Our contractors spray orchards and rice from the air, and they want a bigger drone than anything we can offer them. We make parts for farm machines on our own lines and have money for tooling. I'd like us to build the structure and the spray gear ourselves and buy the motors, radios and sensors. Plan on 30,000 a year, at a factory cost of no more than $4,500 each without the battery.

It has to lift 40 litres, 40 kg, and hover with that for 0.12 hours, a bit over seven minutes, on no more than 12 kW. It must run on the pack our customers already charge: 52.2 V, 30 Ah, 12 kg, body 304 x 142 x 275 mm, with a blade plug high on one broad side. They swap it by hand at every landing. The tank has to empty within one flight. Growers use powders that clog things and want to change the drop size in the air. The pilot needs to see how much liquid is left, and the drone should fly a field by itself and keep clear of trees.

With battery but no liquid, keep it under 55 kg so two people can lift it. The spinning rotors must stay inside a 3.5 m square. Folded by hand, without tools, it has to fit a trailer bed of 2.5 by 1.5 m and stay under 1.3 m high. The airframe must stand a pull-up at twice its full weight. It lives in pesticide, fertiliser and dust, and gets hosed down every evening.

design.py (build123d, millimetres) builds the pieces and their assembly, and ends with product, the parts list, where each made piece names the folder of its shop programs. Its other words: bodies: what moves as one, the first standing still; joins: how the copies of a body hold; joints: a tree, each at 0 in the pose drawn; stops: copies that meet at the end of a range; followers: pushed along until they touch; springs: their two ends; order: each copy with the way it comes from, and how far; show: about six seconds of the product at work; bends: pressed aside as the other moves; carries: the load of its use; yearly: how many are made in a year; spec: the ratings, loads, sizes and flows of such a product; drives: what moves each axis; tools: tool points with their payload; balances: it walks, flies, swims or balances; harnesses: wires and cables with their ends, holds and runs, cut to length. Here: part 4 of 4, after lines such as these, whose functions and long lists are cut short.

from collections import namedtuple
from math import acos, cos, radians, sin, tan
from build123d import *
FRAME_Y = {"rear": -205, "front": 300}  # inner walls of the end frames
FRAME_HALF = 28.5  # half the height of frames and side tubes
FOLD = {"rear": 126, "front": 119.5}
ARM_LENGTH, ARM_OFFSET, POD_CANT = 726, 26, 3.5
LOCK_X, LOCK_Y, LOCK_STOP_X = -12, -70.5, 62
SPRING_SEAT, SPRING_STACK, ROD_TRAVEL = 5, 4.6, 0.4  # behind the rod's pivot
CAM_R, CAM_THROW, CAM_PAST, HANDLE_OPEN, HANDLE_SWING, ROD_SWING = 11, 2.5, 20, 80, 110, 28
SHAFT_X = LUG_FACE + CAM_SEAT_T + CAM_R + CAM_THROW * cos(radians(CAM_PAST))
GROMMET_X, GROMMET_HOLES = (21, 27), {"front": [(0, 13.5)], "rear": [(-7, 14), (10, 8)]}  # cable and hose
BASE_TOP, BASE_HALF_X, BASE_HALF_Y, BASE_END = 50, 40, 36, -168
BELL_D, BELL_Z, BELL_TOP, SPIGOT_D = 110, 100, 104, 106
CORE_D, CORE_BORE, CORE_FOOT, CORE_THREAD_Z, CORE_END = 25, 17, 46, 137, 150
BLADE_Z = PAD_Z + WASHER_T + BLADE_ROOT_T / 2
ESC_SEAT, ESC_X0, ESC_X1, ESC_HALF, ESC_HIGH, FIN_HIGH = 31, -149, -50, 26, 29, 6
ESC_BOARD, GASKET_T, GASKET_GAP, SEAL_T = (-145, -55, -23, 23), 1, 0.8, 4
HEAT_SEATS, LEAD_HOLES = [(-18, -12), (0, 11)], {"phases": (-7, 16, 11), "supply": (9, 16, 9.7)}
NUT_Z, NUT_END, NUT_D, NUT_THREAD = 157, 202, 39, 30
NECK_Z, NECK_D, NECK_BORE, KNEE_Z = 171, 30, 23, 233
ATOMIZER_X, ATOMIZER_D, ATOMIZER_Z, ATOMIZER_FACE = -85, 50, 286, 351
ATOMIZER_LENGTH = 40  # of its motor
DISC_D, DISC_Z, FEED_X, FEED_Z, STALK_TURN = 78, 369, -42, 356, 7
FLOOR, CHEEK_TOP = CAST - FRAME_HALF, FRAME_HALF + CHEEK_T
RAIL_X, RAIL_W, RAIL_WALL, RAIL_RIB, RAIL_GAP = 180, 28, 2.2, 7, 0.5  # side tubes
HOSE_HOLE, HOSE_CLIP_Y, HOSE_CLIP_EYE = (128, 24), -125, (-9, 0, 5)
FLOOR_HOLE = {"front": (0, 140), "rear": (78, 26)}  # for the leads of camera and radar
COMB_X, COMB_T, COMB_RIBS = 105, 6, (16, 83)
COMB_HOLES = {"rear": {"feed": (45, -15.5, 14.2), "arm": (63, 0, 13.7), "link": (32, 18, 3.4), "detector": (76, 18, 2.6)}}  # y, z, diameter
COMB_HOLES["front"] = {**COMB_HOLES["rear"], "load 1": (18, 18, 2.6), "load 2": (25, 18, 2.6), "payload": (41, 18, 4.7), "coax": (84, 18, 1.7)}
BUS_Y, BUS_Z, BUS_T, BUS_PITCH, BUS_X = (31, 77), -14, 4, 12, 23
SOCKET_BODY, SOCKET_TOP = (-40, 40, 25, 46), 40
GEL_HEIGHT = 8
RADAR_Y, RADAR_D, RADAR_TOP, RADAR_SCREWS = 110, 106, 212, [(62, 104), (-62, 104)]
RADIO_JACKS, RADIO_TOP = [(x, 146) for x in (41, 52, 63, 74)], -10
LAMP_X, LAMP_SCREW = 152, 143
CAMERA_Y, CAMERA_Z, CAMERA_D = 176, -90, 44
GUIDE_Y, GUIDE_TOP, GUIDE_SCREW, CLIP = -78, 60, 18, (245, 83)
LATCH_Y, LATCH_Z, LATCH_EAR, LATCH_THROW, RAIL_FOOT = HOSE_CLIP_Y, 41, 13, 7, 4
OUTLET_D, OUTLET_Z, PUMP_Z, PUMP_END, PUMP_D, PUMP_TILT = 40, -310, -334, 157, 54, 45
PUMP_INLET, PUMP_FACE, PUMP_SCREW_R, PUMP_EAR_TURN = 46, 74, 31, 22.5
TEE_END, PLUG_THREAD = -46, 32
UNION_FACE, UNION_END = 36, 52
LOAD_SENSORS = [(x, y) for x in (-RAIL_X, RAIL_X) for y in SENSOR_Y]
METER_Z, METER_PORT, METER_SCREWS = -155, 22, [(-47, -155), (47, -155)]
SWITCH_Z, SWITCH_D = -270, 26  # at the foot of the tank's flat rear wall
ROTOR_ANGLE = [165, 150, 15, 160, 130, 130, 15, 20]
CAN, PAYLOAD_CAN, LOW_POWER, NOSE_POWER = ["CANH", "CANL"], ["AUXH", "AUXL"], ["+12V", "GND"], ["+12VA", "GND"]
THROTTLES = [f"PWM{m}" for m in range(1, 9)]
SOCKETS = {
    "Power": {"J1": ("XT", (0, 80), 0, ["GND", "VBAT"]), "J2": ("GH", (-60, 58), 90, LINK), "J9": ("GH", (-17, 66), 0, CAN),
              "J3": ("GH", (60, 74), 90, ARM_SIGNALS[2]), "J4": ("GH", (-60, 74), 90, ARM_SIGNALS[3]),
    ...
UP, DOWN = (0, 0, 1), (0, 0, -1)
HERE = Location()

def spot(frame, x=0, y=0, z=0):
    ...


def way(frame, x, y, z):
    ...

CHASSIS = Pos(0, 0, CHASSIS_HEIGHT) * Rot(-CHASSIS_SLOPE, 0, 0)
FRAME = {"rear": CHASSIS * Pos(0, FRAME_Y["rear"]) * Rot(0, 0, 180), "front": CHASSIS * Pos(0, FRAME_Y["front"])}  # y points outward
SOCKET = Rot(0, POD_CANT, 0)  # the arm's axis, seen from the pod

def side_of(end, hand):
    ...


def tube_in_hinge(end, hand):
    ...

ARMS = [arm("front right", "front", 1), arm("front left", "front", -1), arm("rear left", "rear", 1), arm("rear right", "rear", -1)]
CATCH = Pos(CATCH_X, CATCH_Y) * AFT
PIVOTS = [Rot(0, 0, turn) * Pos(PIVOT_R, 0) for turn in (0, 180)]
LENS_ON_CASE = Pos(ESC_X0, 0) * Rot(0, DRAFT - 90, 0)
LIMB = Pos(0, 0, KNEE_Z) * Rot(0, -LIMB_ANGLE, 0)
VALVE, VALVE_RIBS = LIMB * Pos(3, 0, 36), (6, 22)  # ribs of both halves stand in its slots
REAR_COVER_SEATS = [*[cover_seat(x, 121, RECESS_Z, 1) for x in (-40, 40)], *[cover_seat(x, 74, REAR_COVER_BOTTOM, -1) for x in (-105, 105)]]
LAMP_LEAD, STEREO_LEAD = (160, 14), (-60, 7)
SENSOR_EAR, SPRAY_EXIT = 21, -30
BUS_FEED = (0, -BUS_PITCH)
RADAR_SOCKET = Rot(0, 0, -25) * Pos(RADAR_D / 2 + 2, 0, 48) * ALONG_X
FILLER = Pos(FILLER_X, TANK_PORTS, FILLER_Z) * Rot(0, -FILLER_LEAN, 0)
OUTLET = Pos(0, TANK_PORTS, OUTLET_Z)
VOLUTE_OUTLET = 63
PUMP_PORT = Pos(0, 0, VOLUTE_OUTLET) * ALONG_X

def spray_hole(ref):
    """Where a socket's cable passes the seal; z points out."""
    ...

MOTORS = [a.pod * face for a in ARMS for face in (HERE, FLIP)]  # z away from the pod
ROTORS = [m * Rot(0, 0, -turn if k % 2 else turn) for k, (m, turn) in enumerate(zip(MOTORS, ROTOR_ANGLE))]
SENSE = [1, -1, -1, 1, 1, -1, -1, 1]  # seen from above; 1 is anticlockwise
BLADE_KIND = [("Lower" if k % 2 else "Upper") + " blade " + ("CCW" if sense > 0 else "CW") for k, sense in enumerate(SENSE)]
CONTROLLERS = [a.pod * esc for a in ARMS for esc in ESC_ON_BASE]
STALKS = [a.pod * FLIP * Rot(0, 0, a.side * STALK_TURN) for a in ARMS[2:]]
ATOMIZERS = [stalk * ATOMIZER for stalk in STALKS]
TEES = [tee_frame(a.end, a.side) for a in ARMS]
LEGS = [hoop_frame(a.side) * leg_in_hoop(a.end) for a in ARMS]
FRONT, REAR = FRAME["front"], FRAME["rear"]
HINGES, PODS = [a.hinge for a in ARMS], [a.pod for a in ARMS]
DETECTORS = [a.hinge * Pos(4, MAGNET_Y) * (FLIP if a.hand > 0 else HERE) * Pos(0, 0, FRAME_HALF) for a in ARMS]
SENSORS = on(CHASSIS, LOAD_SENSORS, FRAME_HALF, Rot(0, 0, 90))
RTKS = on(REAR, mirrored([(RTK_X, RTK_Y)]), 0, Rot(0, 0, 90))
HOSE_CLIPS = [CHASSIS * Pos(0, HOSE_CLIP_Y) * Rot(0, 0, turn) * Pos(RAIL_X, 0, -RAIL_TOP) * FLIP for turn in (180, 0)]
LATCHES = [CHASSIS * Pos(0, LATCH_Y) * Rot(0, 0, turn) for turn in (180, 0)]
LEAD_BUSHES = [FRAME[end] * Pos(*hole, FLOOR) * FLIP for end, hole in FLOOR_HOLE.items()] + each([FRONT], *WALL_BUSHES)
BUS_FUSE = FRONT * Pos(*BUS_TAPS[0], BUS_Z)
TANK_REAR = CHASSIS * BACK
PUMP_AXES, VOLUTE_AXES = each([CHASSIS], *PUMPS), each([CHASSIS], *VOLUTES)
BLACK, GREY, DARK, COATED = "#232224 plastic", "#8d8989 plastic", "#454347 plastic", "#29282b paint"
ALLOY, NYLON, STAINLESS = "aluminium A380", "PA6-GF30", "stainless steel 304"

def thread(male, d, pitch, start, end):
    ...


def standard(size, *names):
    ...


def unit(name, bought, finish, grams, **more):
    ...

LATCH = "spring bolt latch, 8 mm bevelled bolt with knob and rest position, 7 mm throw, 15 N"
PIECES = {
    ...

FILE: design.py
    **unit("Link antenna", "dipole antenna 2.4 and 5.8 GHz, M24 base with an MMCX jack, in which the plug turns", BLACK, 25, threads=[thread(False, 24, 1.5, CORE_THREAD_Z, CORE_END + 1)]),
    **unit("Radio module", "radio link and GNSS receiver module, 12 V 8 W", "aluminium", 90),
    **unit("Stereo camera", "stereo camera module, 12 V 3 W", BLACK, 110),
    **unit("Spotlight", "twin LED spotlight 12 V 8 W", BLACK, 60),
    **unit("Arm detector", "potted Hall switch 3.3 V", BLACK, 5, threads=[thread(False, 3, 0.5, 0, -7)]),
    **unit("Load sensor", "load cell 50 kg with load button and amplifier, 3.3 V", BLACK, 45),
    **unit("Flow meter", "two-channel electromagnetic flow meter 12 V 1 W, push-in ports for 8 mm hose", BLACK, 150),
    **unit("Level switch", "capacitive level switch 26 x 11, 12 V", BLACK, 10),
    **unit("Valve", "solenoid valve 12 V 4 W, normally shut, push-in ports for 8 mm hose", BLACK, 40),
    **unit("Elbow", "hose elbow M6 x 12 with sealant, for 8 mm hose, with nut", BLACK, 6, threads=[thread(True, 6, 1, (22, 0, FEED_Z), (34, 0, FEED_Z))]),
    **unit("Cable bush", "rubber cable bush 9 for a 12 mm hole", "black rubber", 1, material="rubber EPDM"),
    **unit("Lead bush", "split sealing grommet for a 3.4 mm cable and a 10 mm hole", "black rubber", 1, material="rubber EPDM"),
    **unit("Gel mount", "gel vibration mount 7 x 8, M3 stud and nut, 2 N/mm", "black rubber", 1, threads=[thread(True, 3, 0.5, -GEL_HEIGHT - 6, -GEL_HEIGHT), thread(False, 3, 0.5, 0, -4)]),
    **unit("Shear pin", "slotted spring pin ISO 13337 8 x 12", "steel", 1.6, material="stainless spring steel 301"),
    **unit("Bus fuse", "bolt-on fuse 15 A 80 V with lead", BLACK, 5),
    **unit("Socket fuse", "mini blade fuse 20 A 80 V", BLACK, 1),
    **unit("Battery latch", LATCH, BLACK, 14),
    **unit("Latch bolt", LATCH, "stainless steel", 22),
    **unit("Hose clip", "nylon P-clip for 8 mm, M4", BLACK, 1, material="PA6"),
    **unit("Strainer", "basket strainer 28 x 30, 50 mesh, with rubber rim", BLACK, 4, material="rubber EPDM"),
    **unit("Drain plug", "ribbed screw plug M32 x 1.5 with FKM face seal", BLACK, 12, material="PP", threads=[thread(True, PLUG_THREAD, 1.5, TEE_END, TEE_END + 9)]),
    **unit("Hose union", "push-in union M10 x 1 with seal, for 8 mm hose", BLACK, 5, threads=[thread(True, 10, 1, UNION_FACE - 7, UNION_FACE)]),
    **unit("Pump bush", "flanged carbon bush 4 x 6 x 6, flange 9 x 1", BLACK, 0.3),
    **unit("Thrust ring", "alumina thrust washer 4 x 9 x 1", "white plastic", 0.2, material="ceramic"),
    **unit("Lock disc springs", "six disc springs DIN 2093 15 x 6.2 x 0.7 in three pairs, 5.4 high free, 1100 N at 4.6", "steel", 5, material="stainless spring steel 301"),
    **unit("Breather", "duckbill vent valve for a 6 mm hole", "black rubber", 0.3, material="rubber FKM"),
    **unit("Bay vent", "self-adhesive membrane vent 29 x 20 on a polyester carrier, IP67, 10 litres a minute at 70 mbar", BLACK, 0.2, material="PET"),
    **unit("Cap gasket", "flat gasket 100.5 x 90 x 2.3", "black rubber", 4, material="rubber EPDM"),
    **unit("Bearing shim", "shim ring 25.2 x 28.6, picked from 0.5 to 0.9 to take up the end play", "steel", 1, material="stainless spring steel 301"),
    **unit("Blade wave washer", "wave washer 10.5 x 18 x 0.5, 2.2 high free, 200 N at 1", "steel", 1, flexible=True, material="stainless spring steel 301"),
    **unit("Circlip", "circlip DIN 471 25 x 1.2", "steel", 2, flexible=True, material="stainless spring steel 301"),
    "Bearing inner ring": {"bought": "BEARING 6805"}, "Bearing outer ring": {"bought": "BEARING 6805"}, "Arm magnet": {"bought": "MAGNET 6x3"},
    "Inlet seal": {"bought": "ORING 16x2", "material": "rubber FKM"}, "Pump seal": {"bought": "ORING 44x2", "material": "rubber FKM"},
    "Outlet seal": {"bought": "ORING 30x2", "material": "rubber FKM"},
    **unit("Pump spindle", "ground pin 4 x 46, knurled over 7", "stainless steel", 4.6, material="stainless steel 316"),
    **unit("Shaft clip", "circlip DIN 471 12 x 1", "steel", 0.5, flexible=True, material="stainless spring steel 301"),
    **standard("ISO7089 M10", "Pivot washer"), **unit("Pump mount washer", "heavy washer DIN 7349 M4", "stainless steel", 1.2, material=STAINLESS),
    **standard("ISO7040 M10", "Pivot nut"), **standard("ISO7040 M6", "Disc nut", "Rod nut"),
    **standard("ISO7040 M5", "Leg nut"), **standard("ISO10511 M4", "Tee nut"),
    **standard("ISO4762 M6x80", "Corner bolt"), **standard("ISO4762 M5x10", "Carrier screw"), **standard("ISO4762 M4x14", "Tee screw"),
    **standard("ISO7380 M4x6", "Strap screw"), **standard("ISO4762 M4x6", "Terminal screw"), **standard("ISO4762 M3x35", "Controller screw"),
    **standard("ISO4762 M3x12", "Pump screw"), **standard("ISO4762 M3x8", "Board screw", "Feed cap screw"),
    **standard("ISO7380 M5x50", "Leg bolt"), **standard("ISO7380 M5x12", "Side tube screw"), **standard("ISO7380 M5x8", "Tube screw"),
    **standard("ISO7380 M4x35", "Crossbar screw"), **standard("ISO7380 M4x12", "Hose clip screw", "Pump mount screw", "Latch screw"), **standard("ISO7380 M4x8", "Catch screw"), **standard("ISO4017 M4x8", "Antenna screw"),
    **standard("ISO7380 M4x10", "Bus carrier screw", "Socket screw", "Shelf screw", "Gimbal screw", "Radar screw", "Cover screw", "Guide screw", "Sensor screw", "Collar screw"),
    **standard("ISO7380 M5x25", "Keeper screw"), **standard("ISO7380 M4x20", "Front radar screw", "Upper cover screw"), **standard("ISO7380 M4x16", "Bay lid screw"),
    **standard("ISO4762 M3x5", "Avionics screw"), **standard("TAPPING 2.9x19", "Lid screw"), **standard("ISO7380 M3x10", "Detector screw"), **standard("ISO7380 M3x6", "Motor cover screw"),
    **standard("TAPPING 2.9x9.5", "Bracket screw", "Switch screw", "Bus bar screw"), **standard("TAPPING 2.9x13", "Stalk screw"),
    **standard("TAPPING 3.5x13", "Outlet screw"), **standard("TAPPING 4.2x19", "Shell screw"),
}


def nth(k, *pieces):
    """The copies that belong to the k-th arm, motor or pump; a piece is a name, or a name and how many each has."""
    counted = [(p, 1) if isinstance(p, str) else p for p in pieces]
    return [f"{name}-{k * count + n + 1}" for name, count in counted for n in range(count)]


def hinge(name, on_body, frame, axis=UP, **more):
    return {"name": name, "type": "hinge", "on": on_body, "moves": name, "at": spot(frame), "axis": way(frame, *axis), **more}


def put(names, frame=HERE, side=UP, travel=60):
    return {"put": [names] if isinstance(names, str) else names, "from": way(frame, *side), "travel": travel}


def led(names, frame, *moves):
    return {"put": put(names)["put"], "path": [tuple(Vector(spot(frame, *move)) - frame.position) for move in moves]}


def group(name, first, *steps):
    return {"group": name, "steps": [{"put": [first] if isinstance(first, str) else first}, *steps]}


def rotor_name(m):
    return f"{ARMS[m // 2].name} {'lower' if m % 2 else 'upper'} rotor"


def blade_copies(m):
    return nth(BLADE_KIND[:m].count(BLADE_KIND[m]), (BLADE_KIND[m], 2))


def lens_copy(m):
    return f"{'Red' if m < 4 else 'Green'} lens-{m % 4 + 1}"


def stowed(k, turns=0, aside=None):
    """Joint values at which an arm's blades lie folded in pairs, and point outward past its pod."""
    a, values = ARMS[k], {}
    for m, angle in zip((2 * k, 2 * k + 1), aside or STOW_ASIDE[a.end]):
        values[rotor_name(m)] = 90 - a.hand * angle - ROTOR_ANGLE[m] + 360 * turns * SENSE[m]
        values.update({f"{rotor_name(m)} blade {n}": turn for n, turn in ((1, 91), (2, -91))})
    return values


STOW_ASIDE = {"front": (150, 150), "rear": (210, 150)}
HALF_FOLD = {"front": FOLD["front"], "rear": 97}  # the arms of one side pass each other: the rear one goes first
BODIES = {"chassis": [], "battery": ["Battery-1"], "tank cap": ["Tank cap-1", "Cap gasket-1"], "camera tilt": ["Camera-1"],
          "left latch": ["Latch bolt-1"], "right latch": ["Latch bolt-2"]}
JOINTS = [
    {**hinge("battery", "chassis", CHASSIS * Pos(0, GUIDE_Y)), "type": "slide", "range": [0, 260], "comes_out": True, "lifts_off": True, "after": {"left latch": LATCH_THROW, "right latch": LATCH_THROW}},
    *[{**hinge(f"{side} latch", "chassis", latch * Pos(RAIL_X, 0, LATCH_Z), (1, 0, 0)), "type": "slide", "range": [0, LATCH_THROW]} for side, latch in zip(("left", "right"), LATCHES)],
    {**hinge("tank cap", "chassis", CHASSIS * FILLER), "type": "screw", "pitch": 3, "range": [0, 1260], "comes_out": True},
    hinge("camera tilt", "chassis", FRONT * Pos(30, CAMERA_Y, CAMERA_Z), (1, 0, 0), range=[-90, 20]),
]
DRIVES = [{"joint": "camera tilt", "by": ["Tilt servo-1", "Camera-1"], "rated": 0.05, "peak": 0.15, "speed": 90}]
STOPS = [{"joint": "battery", "at": 0, "between": ["Battery-1", "Battery guide-1"]}]
WELDED_ON = nth(0, "Spray bracket", "Filler neck", "Outlet flange", ("Tank saddle", 2))
PINNED = {**{f"{end} frame-1": [nth(n + k, ("Shear pin", 4)) for k in (0, 2)] for n, end in enumerate(("Front", "Rear"))},
          **{f"{name} side tube-1": [[f"Shear pin-{first + k}" for k, a in enumerate(ARMS) if a.side == side] for first in (17, 21)] for name, side in (("Left", -1), ("Right", 1))}}  # above and below
JOINS = [*[[copy, "Tank-1", "weld"] for copy in WELDED_ON], ["Cap gasket-1", "Tank cap-1", "press"], ["Breather-1", "Tank-1", "press"],
         ["Cable bush-1", "Left side tube-1", "press"], *[[f"Lead bush-{n}", f"{'Rear' if n == 2 else 'Front'} frame-1", "press"] for n in range(1, 6)],
         ["Socket fuse-1", "Battery socket-1", "press"], ["Socket gasket-1", "Battery socket-1", "glue"], *[[f"{end} bay gasket-1", f"{end} bay lid-1", "glue"] for end in ("Front", "Rear")],
         *[[f"Bay vent-{n}", f"{end} bay lid-1", "glue"] for n, end in enumerate(("Front", "Rear"), 1)],
         *[[pin, holder, "press"] for holder, sides in PINNED.items() for pins in sides for pin in pins],
         *[[f"Tank saddle-{1 if x < 0 else 2}", f"Load sensor-{n}", "rests"] for n, (x, _) in enumerate(LOAD_SENSORS, 1)]]
ARM_STEPS, HANGING_STEPS, SPRINGS, FOLLOWERS = [], [], [], []

for k, a in enumerate(ARMS):
    fold, rod, handle, root = f"{a.name} arm", f"{a.name} lock rod", f"{a.name} lock handle", f"Arm root {a.name}-1"
    neighbour, grommet = ARMS[3 - k], f"{a.end.title()} grommet-{k % 2 + 1}"
    plates, cheek = nth(k, ("Friction plate", 2)), f"{a.end.title()} cheek-{2 * (k % 2) + 1}"
    BODIES[fold] = [root, grommet, lens_copy(2 * k), lens_copy(2 * k + 1), *nth(
        k, "Arm magnet", "Arm tube", ("Tube screw", 4), "Motor base", ("Controller board", 2), ("Controller case", 2), ("Controller gasket", 2), ("Lead seal", 2), ("Controller screw", 8), "Pod collar",
        ("Collar screw", 2), "Pod shell", ("Shell screw", 4), ("Stator carrier", 2), ("Carrier screw", 8), "Upper core", "Lower core", ("Stator", 2),
        ("Bearing inner ring", 4), ("Bearing spacer", 2), ("Bearing shim", 2), ("Circlip", 2), ("Shell anchor", 4), ("Friction plate", 2), "Cam seat", "Handle catch", "Catch screw")]
    pull, stack = f"{a.name} lock pull", a.hinge * Pos(LOCK_X - SPRING_SEAT, LOCK_Y)
    BODIES.update({rod: nth(k, "Rod pivot", "Lock disc springs"), pull: nth(k, "Lock rod", "Rod nut", "Rod shaft", "Shaft clip"), handle: nth(k, "Lock handle")})
    SPRINGS.append({"copy": f"Lock disc springs-{k + 1}", "from": [rod, spot(stack)], "to": [pull, spot(stack, -SPRING_STACK)]})
    FOLLOWERS.append({"joint": pull, "between": nth(k, "Lock handle", "Cam seat"), "toward": -1})
    JOINTS += [
        hinge(fold, "chassis", a.hinge, range=[0, FOLD[a.end]], holds_by=[plates[0], cheek],
              after={handle: HANDLE_OPEN, rod: ROD_SWING, f"{neighbour.name} lock handle": HANDLE_OPEN, f"{neighbour.name} lock rod": ROD_SWING,
                     **stowed(k), **stowed(3 - k), f"{neighbour.name} arm": HALF_FOLD[neighbour.end]}),
        hinge(rod, "chassis", a.hinge * Pos(LOCK_X, LOCK_Y), DOWN, range=[0, ROD_SWING], after={handle: HANDLE_OPEN}, holds_by="hand"),
        {**hinge(pull, rod, a.hinge * Pos(LOCK_X, LOCK_Y), (1, 0, 0)), "type": "slide", "range": [-ROD_TRAVEL, ROD_TRAVEL]},
        hinge(handle, pull, a.hinge * Pos(SHAFT_X, LOCK_Y), DOWN, range=[0, HANDLE_SWING], holds_by=nth(k, "Lock handle", "Cam seat")),
    ]
    STOPS += [{"joint": fold, "at": 0, "between": [root, cheek]}, {"joint": handle, "at": 0, "between": [f"Lock handle-{k + 1}", root]},
              {"joint": pull, "at": -ROD_TRAVEL, "between": nth(k, "Lock rod", "Rod pivot")}]
    JOINS += [[f"Arm tube-{k + 1}", root, "glue"], [*nth(k, "Arm tube", "Motor base"), "glue"], [f"Arm magnet-{k + 1}", root, "glue"], [grommet, root, "press"],
              [f"{a.end.title()} comb-{k % 2 + 1}", f"{a.end.title()} frame-1", "glue"], [f"Cam seat-{k + 1}", root, "glue"], *[[plate, root, "press"] for plate in plates],
              *[[f"Pod shell-{k + 1}", anchor, "overmould"] for anchor in nth(k, ("Shell anchor", 4))]]
    pins = nth(k, ("Tube screw", 4))
    steps = [put(nth(k, "Arm tube"), a.tube, (-1, 0, 0), 130)]

    for m in (2 * k, 2 * k + 1):
        rotor, motor, core = rotor_name(m), MOTORS[m], f"{'Lower' if m % 2 else 'Upper'} core-{k + 1}"
        upward = DOWN if m % 2 else UP
        inner, outer, washers = nth(m, ("Bearing inner ring", 2)), nth(m, ("Bearing outer ring", 2)), nth(m, ("Blade washer", 4))
        BODIES[rotor] = [*outer, *washers, *nth(m, "Motor bell", "Magnet ring", "Motor cover", ("Motor cover screw", 4), "Blade clamp", ("Blade wave washer", 2), ("Blade bolt", 2))]
        JOINTS.append(hinge(rotor, fold, motor * Pos(0, 0, BELL_Z), upward))
        DRIVES.append({"joint": rotor, "by": nth(m, "Stator", "Magnet ring"), "rated": 8, "peak": 15, "speed": 15000})
        for n, blade in enumerate(blade_copies(m)):
            BODIES[f"{rotor} blade {n + 1}"] = [blade]
            JOINTS.append(hinge(f"{rotor} blade {n + 1}", rotor, ROTORS[m] * PIVOTS[n] * Pos(0, 0, BLADE_Z), upward, range=[-105, 105], holds_by=[washers[2 * n], blade]))
        JOINS += [[core, f"Stator carrier-{m + 1}", "press"], [*nth(m, "Stator", "Stator carrier"), "glue"], [*nth(m, "Magnet ring", "Motor bell"), "glue"],
                  *[[r, f"Motor bell-{m + 1}", "press"] for r in outer], [lens_copy(m), f"Controller case-{m + 1}", "glue"],
                  [*nth(m, "Lead seal", "Controller case"), "glue"]]
        ARM_STEPS += [
            group(f"stator {m + 1}", nth(m, "Stator carrier"), put(core, motor, DOWN, 110), put(nth(m, "Stator"), motor, UP, 110)),
            group(f"bell {m + 1}", nth(m, "Motor bell"), put([inner[0], outer[0]], motor, DOWN, 20), put(nth(m, "Bearing spacer"), motor),
                  put([inner[1], outer[1]], motor, UP, 20), put(nth(m, "Magnet ring"), motor, DOWN)),
            group(f"case {m + 1}", nth(m, "Controller case"), put(lens_copy(m), CONTROLLERS[m] * LENS_ON_CASE, UP, 20))]
        steps += [put(f"@stator {m + 1}", motor), put(nth(m, ("Carrier screw", 4)), motor), put(f"@bell {m + 1}", motor, UP, 110), put(nth(m, "Bearing shim"), motor),
                  put(nth(m, "Circlip"), motor), put(nth(m, "Motor cover"), motor), put(nth(m, ("Motor cover screw", 4)), motor, UP, 20),
                  put(washers[::2], motor), put(blade_copies(m), motor), put(washers[1::2], motor), put(nth(m, "Blade clamp"), motor),
                  put(nth(m, ("Blade wave washer", 2)), motor), put(nth(m, ("Blade bolt", 2)), motor),
                  *[put(nth(m, piece), CONTROLLERS[m]) for piece in ("Controller gasket", "Lead seal", "Controller board")]]

    if a.end == "front":
        BODIES[fold] += nth(k, "Link antenna")
        steps.append(put(nth(k, "Link antenna"), MOTORS[2 * k + 1]))
    else:
        j, stalk, disc = k - 2, STALKS[k - 2], f"{a.name} atomizer"
        BODIES[fold] += nth(j, "Stalk adapter", "Stalk nut", "Stalk half A", "Stalk half B", ("Stalk screw", 3), "Valve", "Atomizer motor", "Feed cap", ("Feed cap screw", 2), "Elbow")
        BODIES[disc] = nth(j, "Atomizer shaft", "Upper disc", "Lower disc", "Disc nut")
        JOINTS.append(hinge(disc, fold, ATOMIZERS[j] * Pos(0, 0, ATOMIZER_FACE - 15)))
        DRIVES.append({"joint": disc, "by": nth(j, "Atomizer motor", "Atomizer shaft"), "rated": 0.2, "peak": 0.3, "speed": 72000})
        JOINS += [[*nth(j, "Upper disc", "Lower disc"), "weld"]]
        ARM_STEPS += [
            group(f"discs {j + 1}", nth(j, "Lower disc"), put(nth(j, "Upper disc"), stalk, DOWN, 20)),
            group(f"stalk {j + 1}", nth(j, "Stalk half B"), put(nth(j, "Stalk adapter", "Valve", "Atomizer motor", "Atomizer shaft"), stalk, (0, 1, 0)), put(nth(j, "Stalk half A"), stalk, (0, 1, 0)),
                  put(nth(j, ("Stalk screw", 3)), stalk, (0, 1, 0), 30), put(nth(j, "Feed cap"), stalk), put(nth(j, ("Feed cap screw", 2)), stalk),
                  put(nth(j, "Elbow"), stalk, (1, 0, 0), 20), put(f"@discs {j + 1}", stalk), put(nth(j, "Disc nut"), stalk), put(nth(j, "Stalk nut"), stalk, DOWN, 80))]
        steps.append(put(f"@stalk {j + 1}", stalk))

    ARM_STEPS += [
        group(f"root {k + 1}", root, put(grommet, a.tube, (1, 0, 0), 90), put(plates[0], CHASSIS, DOWN, 20), put(plates[1], CHASSIS, UP, 20), put(nth(k, "Cam seat"), a.hinge, (1, 0, 0), 20),
              put(nth(k, "Handle catch"), a.hinge * CATCH), put(nth(k, "Catch screw"), a.hinge * CATCH)),
        group(f"shell {k + 1}", nth(k, ("Shell anchor", 4)), put(nth(k, "Pod shell"), a.pod, (1, 0, 0))),
        group(fold, nth(k, "Motor base"), *steps,
              *[step for m in (2 * k, 2 * k + 1) for step in (put(f"@case {m + 1}", CONTROLLERS[m]), put(nth(m, ("Controller screw", 4)), CONTROLLERS[m]))],
              put(nth(k, "Pod collar"), a.tube, (-1, 0, 0), ARM_LENGTH), put(nth(k, ("Collar screw", 2)), a.pod, (-1, 0, 0), 35),
              put(f"@shell {k + 1}", a.pod, (1, 0, 0), 90), put(nth(k, ("Shell screw", 4)), a.pod, (-1, 0, 0), 50),
              put(f"@root {k + 1}", a.tube, (-1, 0, 0), 90), put(pins[::2], a.tube, UP, 20), put(pins[1::2], a.tube, DOWN, 20), put(nth(k, "Arm magnet"), a.hinge, (-1, 0, 0), 20)),
        group(f"rod {k + 1}", nth(k, "Lock rod"), *[put(nth(k, piece), a.hinge, (-1, 0, 0), 30) for piece in ("Rod pivot", "Lock disc springs", "Rod nut")]),
        group(f"handle {k + 1}", nth(k, "Lock handle"), put(nth(k, "Rod shaft"), CHASSIS, UP, 30), put(nth(k, "Shaft clip"), CHASSIS, DOWN, 30))]
    HANGING_STEPS += [put(f"@{fold}", a.hinge, (1, 0, 0)), put(nth(k, "Pivot bolt"), CHASSIS, UP, 90), put(nth(k, "Pivot washer"), CHASSIS, DOWN, 20), put(nth(k, "Pivot nut"), CHASSIS, DOWN, 20),
                      led(f"@handle {k + 1}", a.hinge, (11, 0, 0), (0, -50, 0))]

PUMP_STEPS = []
for j, side in enumerate(("left", "right")):
    pump, axis = f"{side} pump", PUMP_AXES[j]
    bushes, rings = nth(j, ("Pump bush", 2)), nth(j, ("Thrust ring", 2))
    BODIES[pump] = nth(j, "Drive magnet", "Impeller", "Impeller magnet", ("Pump bush", 2))
    JOINTS.append(hinge(pump, "chassis", axis * Pos(0, 0, PUMP_FACE + 45)))
    DRIVES.append({"joint": pump, "by": nth(j, "Pump motor", "Drive magnet"), "rated": 0.08, "peak": 0.15, "speed": 60000})
    JOINS += [[*nth(j, "Impeller", "Impeller magnet"), "stake"], [*nth(j, "Impeller magnet", "Drive magnet"), "magnet"], [*nth(j, "Pump spindle", "Pump cup"), "press"],
              *[[bush, f"Impeller-{j + 1}", "press"] for bush in bushes]]
    PUMP_STEPS += [
        group(f"impeller {j + 1}", nth(j, "Impeller"), put(nth(j, "Impeller magnet"), axis), put(bushes[0], axis, DOWN), put(bushes[1], axis)),
        group(f"wet end {j + 1}", nth(j, "Pump cup"), put(nth(j, "Pump spindle"), axis, DOWN), *[put(piece, axis, DOWN) for piece in (rings[1], f"@impeller {j + 1}", rings[0])]),
        group(pump, nth(j, "Pump housing"), put(nth(j, "Inlet seal"), axis, DOWN), put(nth(j, "Pump seal"), axis), put(f"@wet end {j + 1}", axis),
              put(nth(j, "Pump motor", "Drive magnet"), axis), put(nth(j, ("Pump screw", 4)), axis, UP, 100), put(nth(j, "Hose union"), VOLUTE_AXES[j] * PUMP_PORT))]

LOWER_CHEEKS, UPPER_CHEEKS = [[f"{end} cheek-{n}" for end in ("Front", "Rear") for n in numbers] for numbers in ((1, 3), (2, 4))]
ORDER = [
    {"put": nth(0, ("Landing hoop", 2))},
    *[step for k, a in enumerate(ARMS) for step in (
        put(f"Leg socket {a.name}-1", LEGS[k], DOWN), put(nth(k, "Leg bolt"), LEGS[k], (1, 0, 0)), put(nth(k, "Leg nut"), LEGS[k], (-1, 0, 0)), put(nth(k, "Tee clamp B" if a.side > 0 else "Tee clamp A"), TEES[k], (0, 0, -a.side), 30))],
    put("Crossbar-1", TEES[0], UP, 30), put("Crossbar-2", TEES[3], UP, 30),
    *[step for k, (a, tee) in enumerate(zip(ARMS, TEES)) for step in (
        put(nth(k, "Tee clamp A" if a.side > 0 else "Tee clamp B"), tee, (0, 0, a.side), 30), put(nth(k, ("Tee screw", 2), "Crossbar screw"), tee, UP, 40), put(nth(k, ("Tee nut", 3)), tee, DOWN, 30))],
    *[group(f"pinned {holder}", holder, put(above, CHASSIS, UP, 20), put(below, CHASSIS, DOWN, 20)) for holder, (above, below) in PINNED.items()],
    *ARM_STEPS,
    *[group(f"cheek {k + 1}", cheek, put(nth(k, "Arm detector"), CHASSIS, DOWN), put(nth(k, "Detector screw"), CHASSIS)) for k, cheek in enumerate(UPPER_CHEEKS)],
    group("chassis", "@pinned Front frame-1", put(LOWER_CHEEKS[:2], CHASSIS, DOWN), *[put(f"@pinned {side} side tube-1", CHASSIS, UP, 70) for side in ("Left", "Right")],
          put(LOWER_CHEEKS[2:], CHASSIS, DOWN), put(["Cable bush-1", *nth(1, ("Side tube screw", 8))], CHASSIS, DOWN, 20), put("@pinned Rear frame-1", CHASSIS, UP, 100),
          *[put(f"@{part} {k + 1}", CHASSIS, UP, 70) for k in range(4) for part in ("rod", "cheek")], put(nth(0, ("Side tube screw", 8)), CHASSIS, UP, 20)),
    put("@chassis", CHASSIS), put(nth(0, ("Corner bolt", 12)), CHASSIS, UP, 90),

    *[put(f"Lead bush-{n}", seat, DOWN, 15) for n, seat in enumerate(LEAD_BUSHES, 1)],
    put(nth(0, ("Front comb", 2), ("Rear comb", 2), ("Bus carrier", 2), ("Gel mount", 4), ("Load sensor", 4), ("Battery guide", 2), ("Positioning antenna", 2)), CHASSIS),
    put(nth(0, ("Bus carrier screw", 4), ("Sensor screw", 8), ("Guide screw", 4), ("Bus bar", 4)), CHASSIS), put(nth(0, ("Bus bar screw", 8)), CHASSIS),
    *[led(f"Antenna screw-{n + 1}", RTKS[n // 2], (0, 0, 12), (-20 if n % 2 else 20, 0, 0), (0, 0, 80)) for n in range(4)],
    *[step for j, side in enumerate(("Left", "Right")) for step in (
        put(f"{side} battery rail-1", LATCHES[j], (-1, 0, 0), 30), put(nth(j, "Battery latch", "Latch bolt"), CHASSIS), put(nth(j, ("Latch screw", 2)), CHASSIS))],
    *HANGING_STEPS,
    put("Bus fuse-1", CHASSIS), put(nth(0, ("Terminal screw", 26)), CHASSIS), put("Battery socket-1", CHASSIS), put(nth(0, ("Socket screw", 2), "Socket gasket"), CHASSIS),
    led(nth(0, ("Strap screw", 6)), REAR, (0, 0, 30), (0, -4, 0), (0, 0, 60)),
    put("Socket fuse-1", REAR, (0, 1, 0), 15),
    put(["Rear radar-1", "Tilt servo-1", "Camera-1"], CHASSIS, DOWN), put(nth(0, ("Gimbal screw", 2), ("Radar screw", 2)), CHASSIS, DOWN, 15),
    led("Power board-1", REAR, (0, 0, 28), (0, 3, 0), (0, 0, 50)), put(nth(0, "Cable board", "Avionics board", "Radio module", "Stereo camera", ("Spotlight", 2)), CHASSIS),
    put(nth(0, ("Board screw", 8), ("Avionics screw", 4), ("Shelf screw", 6)), CHASSIS),
    *[step for n, end in enumerate(("Front", "Rear"), 1) for step in (
        group(f"{end} lid", f"{end} bay lid-1", put(f"{end} bay gasket-1", CHASSIS, DOWN, 20), put(f"Bay vent-{n}", CHASSIS, UP, 20)), put(f"@{end} lid", CHASSIS))],
    put(nth(0, ("Bay lid screw", 9)), CHASSIS), put("Front radar-1", CHASSIS), put(nth(0, ("Front radar screw", 2)), CHASSIS),

    *PUMP_STEPS,
    group("tank", "Tank-1", put("Filler neck-1", CHASSIS * FILLER), put("Spray bracket-1", TANK_REAR), put(nth(0, "Outlet flange", ("Tank saddle", 2)), CHASSIS, DOWN),
          *[put(nth(0, piece), CHASSIS, DOWN) for piece in ("Outlet seal", "Outlet tee", ("Outlet screw", 4), "Strainer", "Drain plug")],
          led("@left pump", CHASSIS, (-13, 0, 0), (0, 0, -70)), led("@right pump", CHASSIS, (13, 0, 0), (0, 0, -70)),
          put(nth(0, ("Pump mount washer", 2), "Flow meter", "Level switch", "Spray board", "Spray board seal"), TANK_REAR),
          put(nth(0, ("Pump mount screw", 2), ("Bracket screw", 2), ("Switch screw", 2)), TANK_REAR)),
    put("@tank", CHASSIS, UP, 480), put(nth(0, ("Tank keeper", 4)), CHASSIS, UP, 30), put(nth(0, ("Keeper screw", 4)), CHASSIS, UP, 30),
    put(nth(0, ("Hose clip", 2)), CHASSIS, DOWN, 20), put(nth(0, ("Hose clip screw", 2)), CHASSIS, DOWN, 20),
    put("Spray board lid-1", TANK_REAR), put(nth(0, ("Lid screw", 4)), TANK_REAR), put("Cable cover-1", TANK_REAR), put(nth(0, ("Bracket screw", 5))[2:], TANK_REAR),
    put("Upper nose cover-1", CHASSIS, UP, 230), put("Lower nose cover-1", CHASSIS, DOWN, 120), led("Rear cover-1", REAR, (0, 122, 0), (0, 100, -120)),
    put(nth(0, ("Upper cover screw", 2)), CHASSIS), put(nth(0, ("Cover screw", 2)), CHASSIS, DOWN, 80),
    *[put(nth(n, ("Cover screw", 2)), REAR * seat, UP, 20) for n, seat in zip((1, 2), REAR_COVER_SEATS[::2])],
    group("cap", "Tank cap-1", put("Cap gasket-1", CHASSIS * FILLER, DOWN, 30)), put("@cap", CHASSIS * FILLER, UP, 30), put("Breather-1", CHASSIS, UP, 20),
    {**put("Battery-1", CHASSIS, UP, 320), "aside": {"Latch bolt-1": (-LATCH_THROW, 0, 0), "Latch bolt-2": (LATCH_THROW, 0, 0)}},
]


# ---------------------------------------------------------------- wiring
# VBAT 52.2 V: battery (own switch and fuse) > socket > rear bus bars > two feeds > front bus bars. Hover takes 230 A; the flight controller holds the sum
#   to 345 A, and allows 620 A for 10 s. 8 rotor motors: controller boards, by the arm cables (29 A in hover, 43 A in a climb, 77 A for seconds)
#   and the phase leads (40 A at rated torque, 75 A at peak). All these wires are of silicone for 200 C. No branch to a rotor has a fuse: it would stop the rotor.
#   Socket fuse 20 A > power board > 8 A each > arm cables > 2 atomizers, 5.4 A.
#   Bus fuse 15 A > cable board > 7 A > spray cable > spray board > 4 A each > 2 pumps, 1.7 A.
# +12VA, cable board, own fuse and converter, 1.9 A > rear radar, avionics board > stereo camera, gimbal.
# +12V, cable board, own fuse and converter, 2.6 A > front radar, spotlights. Flight controller and radio, 0.8 A, run on either rail, through diodes.
# +12V of the power board > valves; of the spray board > meter, level switch. +3V3: power and cable board > arm detectors, load sensors.
# Commands: a flight CAN at 500 kbit/s for controllers, hub boards and battery, with a PWM line to each controller in reserve; radars, cameras and spray board
#   have a CAN of their own. There is no stop button: the battery's switch or the radio link cuts the drives.

ARM_RUNS = [65, 190, 675, 110, 25, 83, 76, 110, 25, 78, 80]
FREE_LENGTHS = {  # run by run, for the harnesses whose names begin so
    "Arm cable front right": [*ARM_RUNS, 155, 190], "Arm cable front left": [*ARM_RUNS, 210, 190], "Arm cable rear": [*ARM_RUNS, 80, 260, 50, 120],
    "Phase leads": [71, 64], "Detector front": [56, 110], "Detector rear": [57, 100], "Feed": [81, 78, 81, 78, 694],
    "Pump hose": [125], "Arm hose": [290, 375, 985], "Atomizer hose": [30], "Pump lead rear left": [11, 135], "Pump lead rear right": [11, 275],
    "Positioning coax left": [190, 815], "Positioning coax right": [135, 815], "Spotlight lead": [166], "Load sensor lead rear": [55, 405], "Load sensor lead front": [55, 210],
    "Link cable": [70, 730, 70], "Rear radar cable": [75, 735, 60, 85], "Spray cable": [75, 610, 11], "Battery lead": [17], "Battery data lead": [25],
    "Front radar lead": [70, 125], "Avionics cable": [115], "Flight cable": [115], "Radio cable": [76], "Stereo camera lead": [37], "Gimbal lead": [114],
    "Flow meter lead": [31], "Level switch lead": [128], "Cable board supply": [75, 30, 23],
}
COLOURS = ["red", "black", "yellow", "green", "white", "blue", "brown", "orange", "grey", "violet", "pink", "white-black"]
HOSE, COAX = {"kind": "black PU hose 8x6", "d": 8}, {"kind": "coax RG178", "d": 1.8}
BRAID, DRESSED = {"cover": "braid"}, {"dressed": True}
HEAVY_LUG = {"mm2": 16, "amps": 90}  # brazed ring tongue for AWG6 on an M4 stud
BUS_WIRED, CHASSIS_WIRED = "Terminal screw-1", "Board screw-1"
HARNESSES = []


def socket(board, ref, **more):
    return {"board": f"{board} board-1", "ref": ref, "keyed": f"sleeve marked {ref}", **more}


def outlet(copy, by, frame, at, out, **more):
    return {"on": copy, "by": by, "at": spot(frame, *at), "out": way(frame, *out), **more}


def hold(frame, at, along=(1, 0, 0), **more):
    return {**more, "at": spot(frame, *at), "along": way(frame, *along)}


def comb(end, hand, hole, **more):
    return hold(FRAME[end], (hand * COMB_X, *COMB_HOLES[end][hole][:2]), by=f"{end.title()} comb-{1 if hand > 0 else 2}", **more)


def bush(n):
    return hold(LEAD_BUSHES[n - 1], (0, 0, 1), UP, by=f"Lead bush-{n}")


def spray_seal(ref, **more):
    return hold(TANK_REAR * spray_hole(ref), (0, 0, 0), UP, by="Spray board seal-1", **more)


def lead_seal(m, hole):
    return hold(CONTROLLERS[m], (ESC_X1 - SEAL_T / 2, *LEAD_HOLES[hole][:2]), by=f"Lead seal-{m + 1}")


def via(frame, *points, hand=1):
    return [spot(frame, hand * x, y, z) for x, y, z in points]


def harness(name, after, ends, holds, runs, laid=(), **conductors):
    """Runs go from one end or hold, through points, to the next; laid says how, by a run's two ends."""
    lengths = next(lengths for start, lengths in FREE_LENGTHS.items() if name.startswith(start))
    runs = [{"via": [run[0], length, *run[1:]], **dict(laid).get((run[0], run[-1]), {})} for run, length in zip(runs, lengths)]
    HARNESSES.append({"name": name, "after": after, "ends": ends, "holds": holds, "runs": runs, **conductors})


def single(name, after, cable, start, *course):
    """One cable from start, through points and holds, to the last of its course."""
    holds, runs = {}, [["a"]]
    for stop in course[:-1]:
        if isinstance(stop, dict):
            holds[f"t{len(runs)}"] = stop
            runs[-1].append(f"t{len(runs)}")
            runs.append(runs[-1][-1:])
        else:
            runs[-1].append(stop)
    runs[-1].append("b")
    harness(name, after, {"a": start, "b": course[-1]}, holds, runs, cables=[{**cable, "from": "a", "to": "b"}])


def plugged(name, after, board, ref, amps, *course, d=None, **more):
    """A cable with a core for each used pin of a board's socket; d: a thicker jacket, to fill a seal."""
    series, _, _, nets = SOCKETS[board][ref]
    mm2, core = {"GH": (0.14, 0.9), "XH": (0.34, 1.35)}[series]
    cores = [[net, str(n), str(n), colour, amps if net.startswith(("VBAT", "VF", "+12V", "GND", "LAMP")) else 0.02] for n, (net, colour) in enumerate(zip(nets, COLOURS), 1) if net]
    single(name, after, {"kind": f"{len(cores)}x{mm2} twisted cable", "d": d or round(1.2 * core * len(cores) ** 0.5 + 0.8, 1), "cores": cores}, socket(board, ref, **more), *course)


def stud(end, bar, x, y, out, **more):
    return outlet(f"Bus bar-{bar + (1 if end == 'front' else 3)}", "ring M4", FRAME[end], (x, BUS_Y[bar] + y, BUS_Z), out, row=way(CHASSIS, *UP), after=BUS_WIRED, **more)


def into_tube(end, side, aside, z, far=200):
    """From the comb round the corner pillar, and so far along a side tube."""
    return via(FRAME[end], (148, 34, z), (RAIL_X + aside - 8, 22, z), *[(RAIL_X + aside, -y, z) for y in range(0, far + 1, 50)], hand=side_of(end, side))

for k, a in enumerate(ARMS):
    hub, n, h, axis = "Cable" if a.end == "front" else "Power", k % 2, a.hand, a.hinge * tube_in_hinge(a.end, a.hand)
    plugged(f"Detector {a.name}", CHASSIS_WIRED, hub, f"J{5 + n}", 0.01, comb(a.end, h, "detector"), outlet(f"Arm detector-{k + 1}", "lead", DETECTORS[k], (-6, 0, -6), (-1, 0, 0)))

    ends = {"can": socket(hub, f"J{3 + n}", after=CHASSIS_WIRED)}
    seals = [hold(axis, (sum(GROMMET_X) / 2, 0, z), by=f"{a.end.title()} grommet-{n + 1}", after=f"@root {k + 1}") for z, _ in GROMMET_HOLES[a.end]]
    holds = {"comb": comb(a.end, h, "arm", after=BUS_WIRED), "seal": seals[0], "pod": hold(a.pod * SOCKET, (-50, 0, 0))}
    runs = [["can", "comb"], ["comb", *via(a.frame, (122, 68, -1), (140, 85, -4), (157, 68, -6), (167, 42, -6), (184, 39, -5), hand=h), spot(axis, -25), "seal"], ["seal", spot(a.tube, ARM_LENGTH / 2), "pod"]]
    wires, cables = [], []
    for e, m in enumerate((2 * k, 2 * k + 1)):
        esc, board = f"esc{e + 1}", f"Controller board-{m + 1}"
        ends[esc] = {"board": board, "ref": "J1"}
        holds[f"mouth{e + 1}"] = lead_seal(m, "supply")
        runs += [["pod", *via(CONTROLLERS[m], (-25, 4, -24), (-12, 7, -4), (-27, 9, 15)), f"mouth{e + 1}"], [f"mouth{e + 1}", esc]]
        cores = [[net, str(3 * e + p + 1), str(p + 3), COLOURS[p + 2], 0.02] for p, net in enumerate([*CAN, f"{THROTTLES[m]}>PWM"])]
        cables.append({"kind": "3x0.14 twisted cable", "d": 2.7, "from": "can", "to": esc, "cores": cores})
        for bar, net in enumerate(("VBAT", "GND")):
            ends[f"{net}{e + 1}"] = stud(a.end, bar, h * BUS_X, e * BUS_PITCH, (h, 0, 0))
            runs.append([f"{net}{e + 1}", "comb"])
            wires.append([net, f"{net}{e + 1}.1", f"{esc}.{bar + 1}", f"AWG10 silicone {COLOURS[bar]}", 29])
        motor = outlet(f"Stator-{m + 1}", "bullet", MOTORS[m], (0, 44, BASE_TOP + 1), DOWN, row=way(MOTORS[m], 1, 0, 0), pitch=6, mm2=6, amps=80)
        harness(f"Phase leads {m + 1}", board, {"motor": motor, "esc": {"board": board, "ref": "J2"}}, {"mouth": lead_seal(m, "phases")}, [["motor", "mouth"], ["mouth", "esc"]],
                wires=[[phase, f"motor.{p}", f"esc.{p}", "AWG10 silicone black", 40] for p, phase in enumerate("UVW", 1)])
    down_the_core = [spot(a.pod, -14, 0, -10), spot(a.pod, z=-CORE_FOOT), spot(a.pod, z=-BELL_Z)]
    if a.end == "front":
        ends.update(radio=outlet("Radio module-1", "MMCX", FRONT, (*RADIO_JACKS[2 - n], RADIO_TOP), UP, after=CHASSIS_WIRED), aerial=outlet(f"Link antenna-{k + 1}", "MMCX", MOTORS[2 * k + 1], (0, 0, CORE_END + 1), DOWN))
        runs += [["radio", *via(FRONT, (44 + 8 * h, 136, 24), (32 + 14 * h, 114, 32), (18 + 26 * h, 92, 20), (78 * h, 76, 8)), "comb"], ["pod", *down_the_core, "aerial"]]
        cables.append({**COAX, "from": "radio", "to": "aerial"})
    else:
        stalk, valve = STALKS[n], f"Valve-{n + 1}"
        ends.update(spray=socket(hub, f"J{7 + n}", after=CHASSIS_WIRED), valve=outlet(valve, "JST XH 2", stalk * VALVE, (-5.5, 0, 0), DOWN, row=way(stalk, 0, 1, 0)),
                    disc=outlet(f"Atomizer motor-{n + 1}", "MR30", ATOMIZERS[n], (2, 0, ATOMIZER_FACE - ATOMIZER_LENGTH), DOWN, row=way(stalk, 0, 1, 0), exit=way(stalk, 1, 0, -0.5)))
        holds["knee"] = hold(stalk, (-5, 0, KNEE_Z - 15), UP)
        runs += [["spray", spot(a.frame, h * 58, 68, 26), "comb"], ["pod", *down_the_core, "knee"], ["knee", "valve"], ["knee", *via(stalk * LIMB, (-10, 0, 30), (-11, 0, 75)), "disc"]]
        wires += [[net, f"spray.{p + 1}", pin, f"AWG{20 if p < 3 else 22} PTFE {COLOURS[p]}", amps] for p, (net, pin, amps) in
                  enumerate(zip(SOCKETS[hub][f"J{7 + n}"][3], ("disc.1", "disc.2", "disc.3", "valve.1", "valve.2"), (5.4, 5.4, 0.01, 0.33, 0.33)))]

        port = a.side * METER_PORT
        single(f"Pump hose {a.name}", "Flow meter-1", HOSE, outlet(f"Hose union-{n + 1}", "fitting", VOLUTE_AXES[n], (UNION_END, 0, VOLUTE_OUTLET), (1, 0, 0)),
               *via(TANK_REAR, (60, -272, 16), (42, -235, 16), hand=a.side), outlet("Flow meter-1", "fitting", TANK_REAR, (port, METER_Z - 35, 17), (0, -1, 0)))
        single(f"Arm hose {a.name}", valve, HOSE, outlet("Flow meter-1", "fitting", TANK_REAR, (port, METER_Z + 35, 17), (0, 1, 0), after="@tank"),
               *via(TANK_REAR, (31, -97, 14), (55, -87, 11), (128, -88, 8), hand=a.side), *via(CHASSIS, (160, -30, -72), (168, -70, -44), hand=a.side),
               hold(HOSE_CLIPS[n], HOSE_CLIP_EYE, (0, 1, 0), by=f"Hose clip-{n + 1}", after=f"Hose clip-{n + 1}"),
               *via(REAR, (162, -32, -46), (132, 2, -46), (*HOSE_HOLE, -26), (135, 50, 8), (170, 62, 14), hand=h), spot(axis, -10, 0, 10), seals[1], spot(axis, ARM_LENGTH / 2, 0, 10),
               spot(a.pod, -60, 0, -7), spot(a.pod, -12, 0, -15), *down_the_core[1:], *via(stalk, (3, 0, NUT_END), (2, 0, KNEE_Z)), outlet(valve, "fitting", stalk * VALVE, (2, 0, 0), DOWN))
        single(f"Atomizer hose {a.name}", f"Elbow-{n + 1}", HOSE, outlet(valve, "fitting", stalk, (FEED_X, 0, 298), UP), outlet(f"Elbow-{n + 1}", "fitting", stalk, (FEED_X, 0, FEED_Z - 28), DOWN))
        plugged(f"Pump lead {a.name}", "Bracket screw-1", "Spray", f"J{2 + n}", 1.7, spray_seal(f"J{2 + n}"), *via(TANK_REAR, *([(-74, -235, 18), (-40, -248, 26), (50, -255, 26), (88, -280, 14)] if n else [(-97, -222, 14), (-95, -275, 13)])),
                outlet(f"Pump motor-{n + 1}", "lead", VOLUTE_AXES[n], (PUMP_D / 2 - 2, 0, 95), (1, 0, 0)))
    harness(f"Arm cable {a.name}", f"Controller board-{2 * k + 2}", ends, holds, runs, {("comb", "seal"): BRAID, ("seal", "pod"): BRAID, ("pod", "knee"): BRAID}, wires=wires, cables=cables)

for n, (side, name) in enumerate(((-1, "left"), (1, "right"))):
    hands = {end: side_of(end, side) for end in FRAME}
    harness(f"Feed {name}", BUS_WIRED, {f"{end}{bar}": stud(end, bar, h * BUS_X, -BUS_PITCH, (h, 0, 0), **HEAVY_LUG) for end, h in hands.items() for bar in (0, 1)},
            {end: comb(end, h, "feed") for end, h in hands.items()},
            [*[[f"{end}{bar}", spot(FRAME[end], h * 56, y, -14), end] for end, h in hands.items() for bar, y in ((0, 22), (1, 64))],
             ["rear", *into_tube("rear", side, 0, -13), *into_tube("front", side, 0, -13)[::-1], "front"]], {("rear", "front"): DRESSED},
            wires=[[net, f"rear{bar}.1", f"front{bar}.1", f"AWG6 silicone {COLOURS[bar]}", 62] for bar, net in enumerate(("VBAT", "GND"))])
    single(f"Positioning coax {name}", CHASSIS_WIRED, COAX, outlet("Radio module-1", "MMCX", FRONT, (*RADIO_JACKS[3 * n], RADIO_TOP), UP, fitted_in_place=True),
           *via(FRONT, (48 + 18 * side, 136, 24), (32 + 20 * side, 114, 32), (20 + 34 * side, 94, 24), (75 * side, 85, 18)), comb("front", side, "coax"), spot(FRONT, 140 * side, 70, 18), *into_tube("front", side, 7, 18)[1:],
           *into_tube("rear", side, 7, 18)[:0:-1], spot(REAR, -side * 160, 56, 15), outlet(f"Positioning antenna-{n + 1}", "lead", RTKS[n], (0, 0, FRAME_HALF), DOWN))
    plugged(f"Spotlight lead {name}", CHASSIS_WIRED, "Cable", f"J{15 - n}", 0.67, *via(FRONT, (66, 82, 27), (77, 104, 32), (80, 120, 32), (98, 152, 20), hand=side), bush(3 + n)["at"],
            outlet(f"Spotlight-{2 - n}", "lead", FRONT, (side * (LAMP_X - 15), *LAMP_LEAD), (-side, 0, 0)), d=3.4)

for n, (x, y) in enumerate(LOAD_SENSORS):
    side, (aside, z) = 1 if x > 0 else -1, ((-7, 17), (0, 15))[n % 2]
    plugged(f"Load sensor lead {('rear', 'front')[n % 2]} {('left', 'right')[n // 2]}", CHASSIS_WIRED, "Cable", f"J{7 + n}", 0.01, comb("front", side, f"load {n % 2 + 1}"), *into_tube("front", side, aside, z, FRAME_Y["front"] - y - 40),
            spot(CHASSIS, x, y + 16, 8), outlet(f"Load sensor-{n + 1}", "lead", SENSORS[n], (0, 0, -RAIL_RIB), DOWN))
plugged("Link cable", CHASSIS_WIRED, "Cable", "J2", 0.02, comb("front", 1, "link"), *into_tube("front", 1, 5, 4), *into_tube("rear", 1, 5, 4)[::-1], comb("rear", -1, "link"), socket("Power", "J2"))
plugged("Rear radar cable", CHASSIS_WIRED, "Cable", "J16", 0.33, spot(FRONT, -65, 25, 27), comb("front", -1, "link"), *into_tube("front", -1, 6, 4), *into_tube("rear", -1, 6, 4)[::-1],
        comb("rear", 1, "link"), bush(2), spot(REAR, 68, 9, -58), outlet("Rear radar-1", "lead", REAR, (38, 16, -80), (1, 0, 0)), d=3.4)
plugged("Spray cable", CHASSIS_WIRED, "Cable", "J11", 1.8, spot(FRONT, -64, 40, 31), comb("front", -1, "payload"), *into_tube("front", -1, -5, 1, 250),
        *via(CHASSIS, (-RAIL_X, SPRAY_EXIT + 25, 1), (-RAIL_X, SPRAY_EXIT, -26), (-RAIL_X + 4, SPRAY_EXIT + 4, -62)), *via(TANK_REAR, (-150, -83, 19), (-110, -82, 20)),
        spray_seal("J1", after="@tank"), socket("Spray", "J1", after="@tank"), fitted_in_place=True)
battery_leads = {end: outlet("Battery socket-1", "lead", REAR, (x, SOCKET_BODY[3], z), (0, 1, 0), row=way(REAR, 1, 0, 0), pitch=4) for end, x, z in (("supply", 0, 7), ("data", -17, 22))}
harness("Battery lead", CHASSIS_WIRED, {"a": socket("Power", "J1"), "b": battery_leads["supply"]}, {}, [["a", "b"]],
        wires=[[net, f"a.{p}", f"b.{p}", f"AWG16 silicone {COLOURS[2 - p]}", 11] for p, net in enumerate(SOCKETS["Power"]["J1"][3], 1)])
plugged("Battery data lead", CHASSIS_WIRED, "Power", "J9", 0.02, battery_leads["data"])
plugged("Front radar lead", CHASSIS_WIRED, "Cable", "J12", 0.63, spot(FRONT, 68, 41, 29), comb("front", 1, "payload"), *via(FRONT, (128, 45, 22), (136, 56, 36), (118, 62, 48)),
        outlet("Front radar-1", "M8 6", FRONT * Pos(0, RADAR_Y) * RADAR_SOCKET, (0, 0, 0), UP, after="Front radar screw-1"), d=4.8)
plugged("Gimbal lead", CHASSIS_WIRED, "Avionics", "J4", 0.5, *via(FRONT, (-14, 140, 10), *[(*FLOOR_HOLE["front"], z) for z in (-10, FLOOR - 1, -31)], (7, 158, -46)),
        outlet("Tilt servo-1", "lead", FRONT, (24, 168, -48), (-1, 0, 0)))
plugged("Avionics cable", CHASSIS_WIRED, "Cable", "J13", 0.8, *via(FRONT, (-24, 88, 29), (-39, 112, 32), (-45, 134, 20)), socket("Avionics", "J1"))
plugged("Flight cable", CHASSIS_WIRED, "Cable", "J17", 0.8, *via(FRONT, (-40, 88, 29), (-53, 114, 32), (-60, 136, 22)), socket("Avionics", "J5"))
plugged("Radio cable", CHASSIS_WIRED, "Avionics", "J2", 0.67, spot(FRONT, -14, 159, 9), outlet("Radio module-1", "JST GH 6", FRONT, (33, 160, -16), (-1, 0, 0), row=way(FRONT, 0, 1, 0)))
plugged("Stereo camera lead", CHASSIS_WIRED, "Avionics", "J3", 0.25, bush(5)["at"], outlet("Stereo camera-1", "lead", FRONT, (STEREO_LEAD[0], 184, STEREO_LEAD[1]), (0, -1, 0)), d=3.4)
plugged("Flow meter lead", "Bracket screw-1", "Spray", "J4", 0.08, spray_seal("J4")["at"], outlet("Flow meter-1", "lead", TANK_REAR, (-40, -141, 12.4), (-1, 0, 0)))
plugged("Level switch lead", "Bracket screw-1", "Spray", "J5", 0.01, spray_seal("J5")["at"], *via(TANK_REAR, (-40, -190, 22), (-24, -203, 26), (-6, -226, 16)),
        outlet("Level switch-1", "lead", TANK_REAR, (0, SWITCH_Z + SWITCH_D / 2, 9.6), (0, 1, 0)))
harness("Cable board supply", CHASSIS_WIRED, {"board": socket("Cable", "J1"), "VBAT": outlet("Bus fuse-1", "lead", BUS_FUSE, (0, 17, 6), (0, 1, 0), after=BUS_WIRED), "GND": stud("front", 1, *BUS_FEED, (0, 1, 0))},
        {"y": hold(FRONT, (0, 102, -2), UP)}, [["VBAT", spot(FRONT, 8, 66, -6), "y"], ["GND", "y"], ["y", "board"]],
        wires=[[net, f"{net}.1", f"board.{p}", f"AWG16 silicone {COLOURS[2 - p]}", 4.8] for p, net in enumerate(SOCKETS["Cable"]["J1"][3], 1)])

TURNS = 3


def spraying(turns, camera):
    """Rotors, pumps and atomizers after so many turns of the rotors."""
    return {**{rotor_name(m): sense * 360 * turns for m, sense in enumerate(SENSE)}, "camera tilt": camera,
            **{name: 720 * turns for name in ("left pump", "right pump", "rear left atomizer", "rear right atomizer")}}


def all_arms(joint, value, end=None):
    return {f"{a.name} {joint}": value for a in ARMS if end in (None, a.end)}


def blades_stowed(rear):
    return {**stowed(0, TURNS), **stowed(1, TURNS), **stowed(2, TURNS, rear), **stowed(3, TURNS, rear)}


product = {
    "name": "Coaxial eight-rotor spraying drone, 40 L",
    "yearly": 30000,
    "pieces": PIECES,
    "bodies": BODIES,
    "joins": JOINS,
    "joints": JOINTS,
    "stops": STOPS,
    "springs": SPRINGS,
    "followers": FOLLOWERS,
    "bends": [nth(k, "Handle catch", "Lock handle") for k in range(len(ARMS))],
    "drives": DRIVES,
    "order": ORDER,
    "harnesses": HARNESSES,
    "balances": True,
    "tools": [{"on": "Tank-1", "at": spot(CHASSIS, 0, 130, -20), "payload_kg": 40}],
    "carries": [{"on": ["Tank-1"], "newtons": 400}],
    "show": [
        {"move": spraying(TURNS, -60), "seconds": 3, "steady": True},
        {"move": {**all_arms("lock handle", HANDLE_OPEN), **blades_stowed((70, 150))}, "seconds": 0.8},
        {"move": all_arms("lock rod", ROD_SWING), "seconds": 0.2},
        {"move": all_arms("arm", HALF_FOLD["rear"], "rear"), "seconds": 0.7},
        {"move": all_arms("arm", 42, "front"), "seconds": 0.3},
        {"move": all_arms("arm", FOLD["rear"] - 3, "rear"), "seconds": 0.3},
        {"move": {**all_arms("arm", FOLD["front"], "front"), **all_arms("arm", FOLD["rear"], "rear"), **blades_stowed(STOW_ASIDE["rear"])}, "seconds": 0.7},
    ],
    "spec": {"grams": 50000, "volts": 52.2, "watts": 12000, "run_hours": 0.12, "size": [None, None, 780],
             "flows": [{"of": "water", "bar": 2, "in": spot(CHASSIS * OUTLET, z=5), "out": spot(axis, 46, 0, VOLUTE_OUTLET), "bore": 4} for axis in VOLUTE_AXES],
             "loads": [{"on": f"Motor base-{k + 1}", "newtons": 480, "way": way(PODS[k], *UP), "at": spot(PODS[k])} for k in (0, 2)]},
}
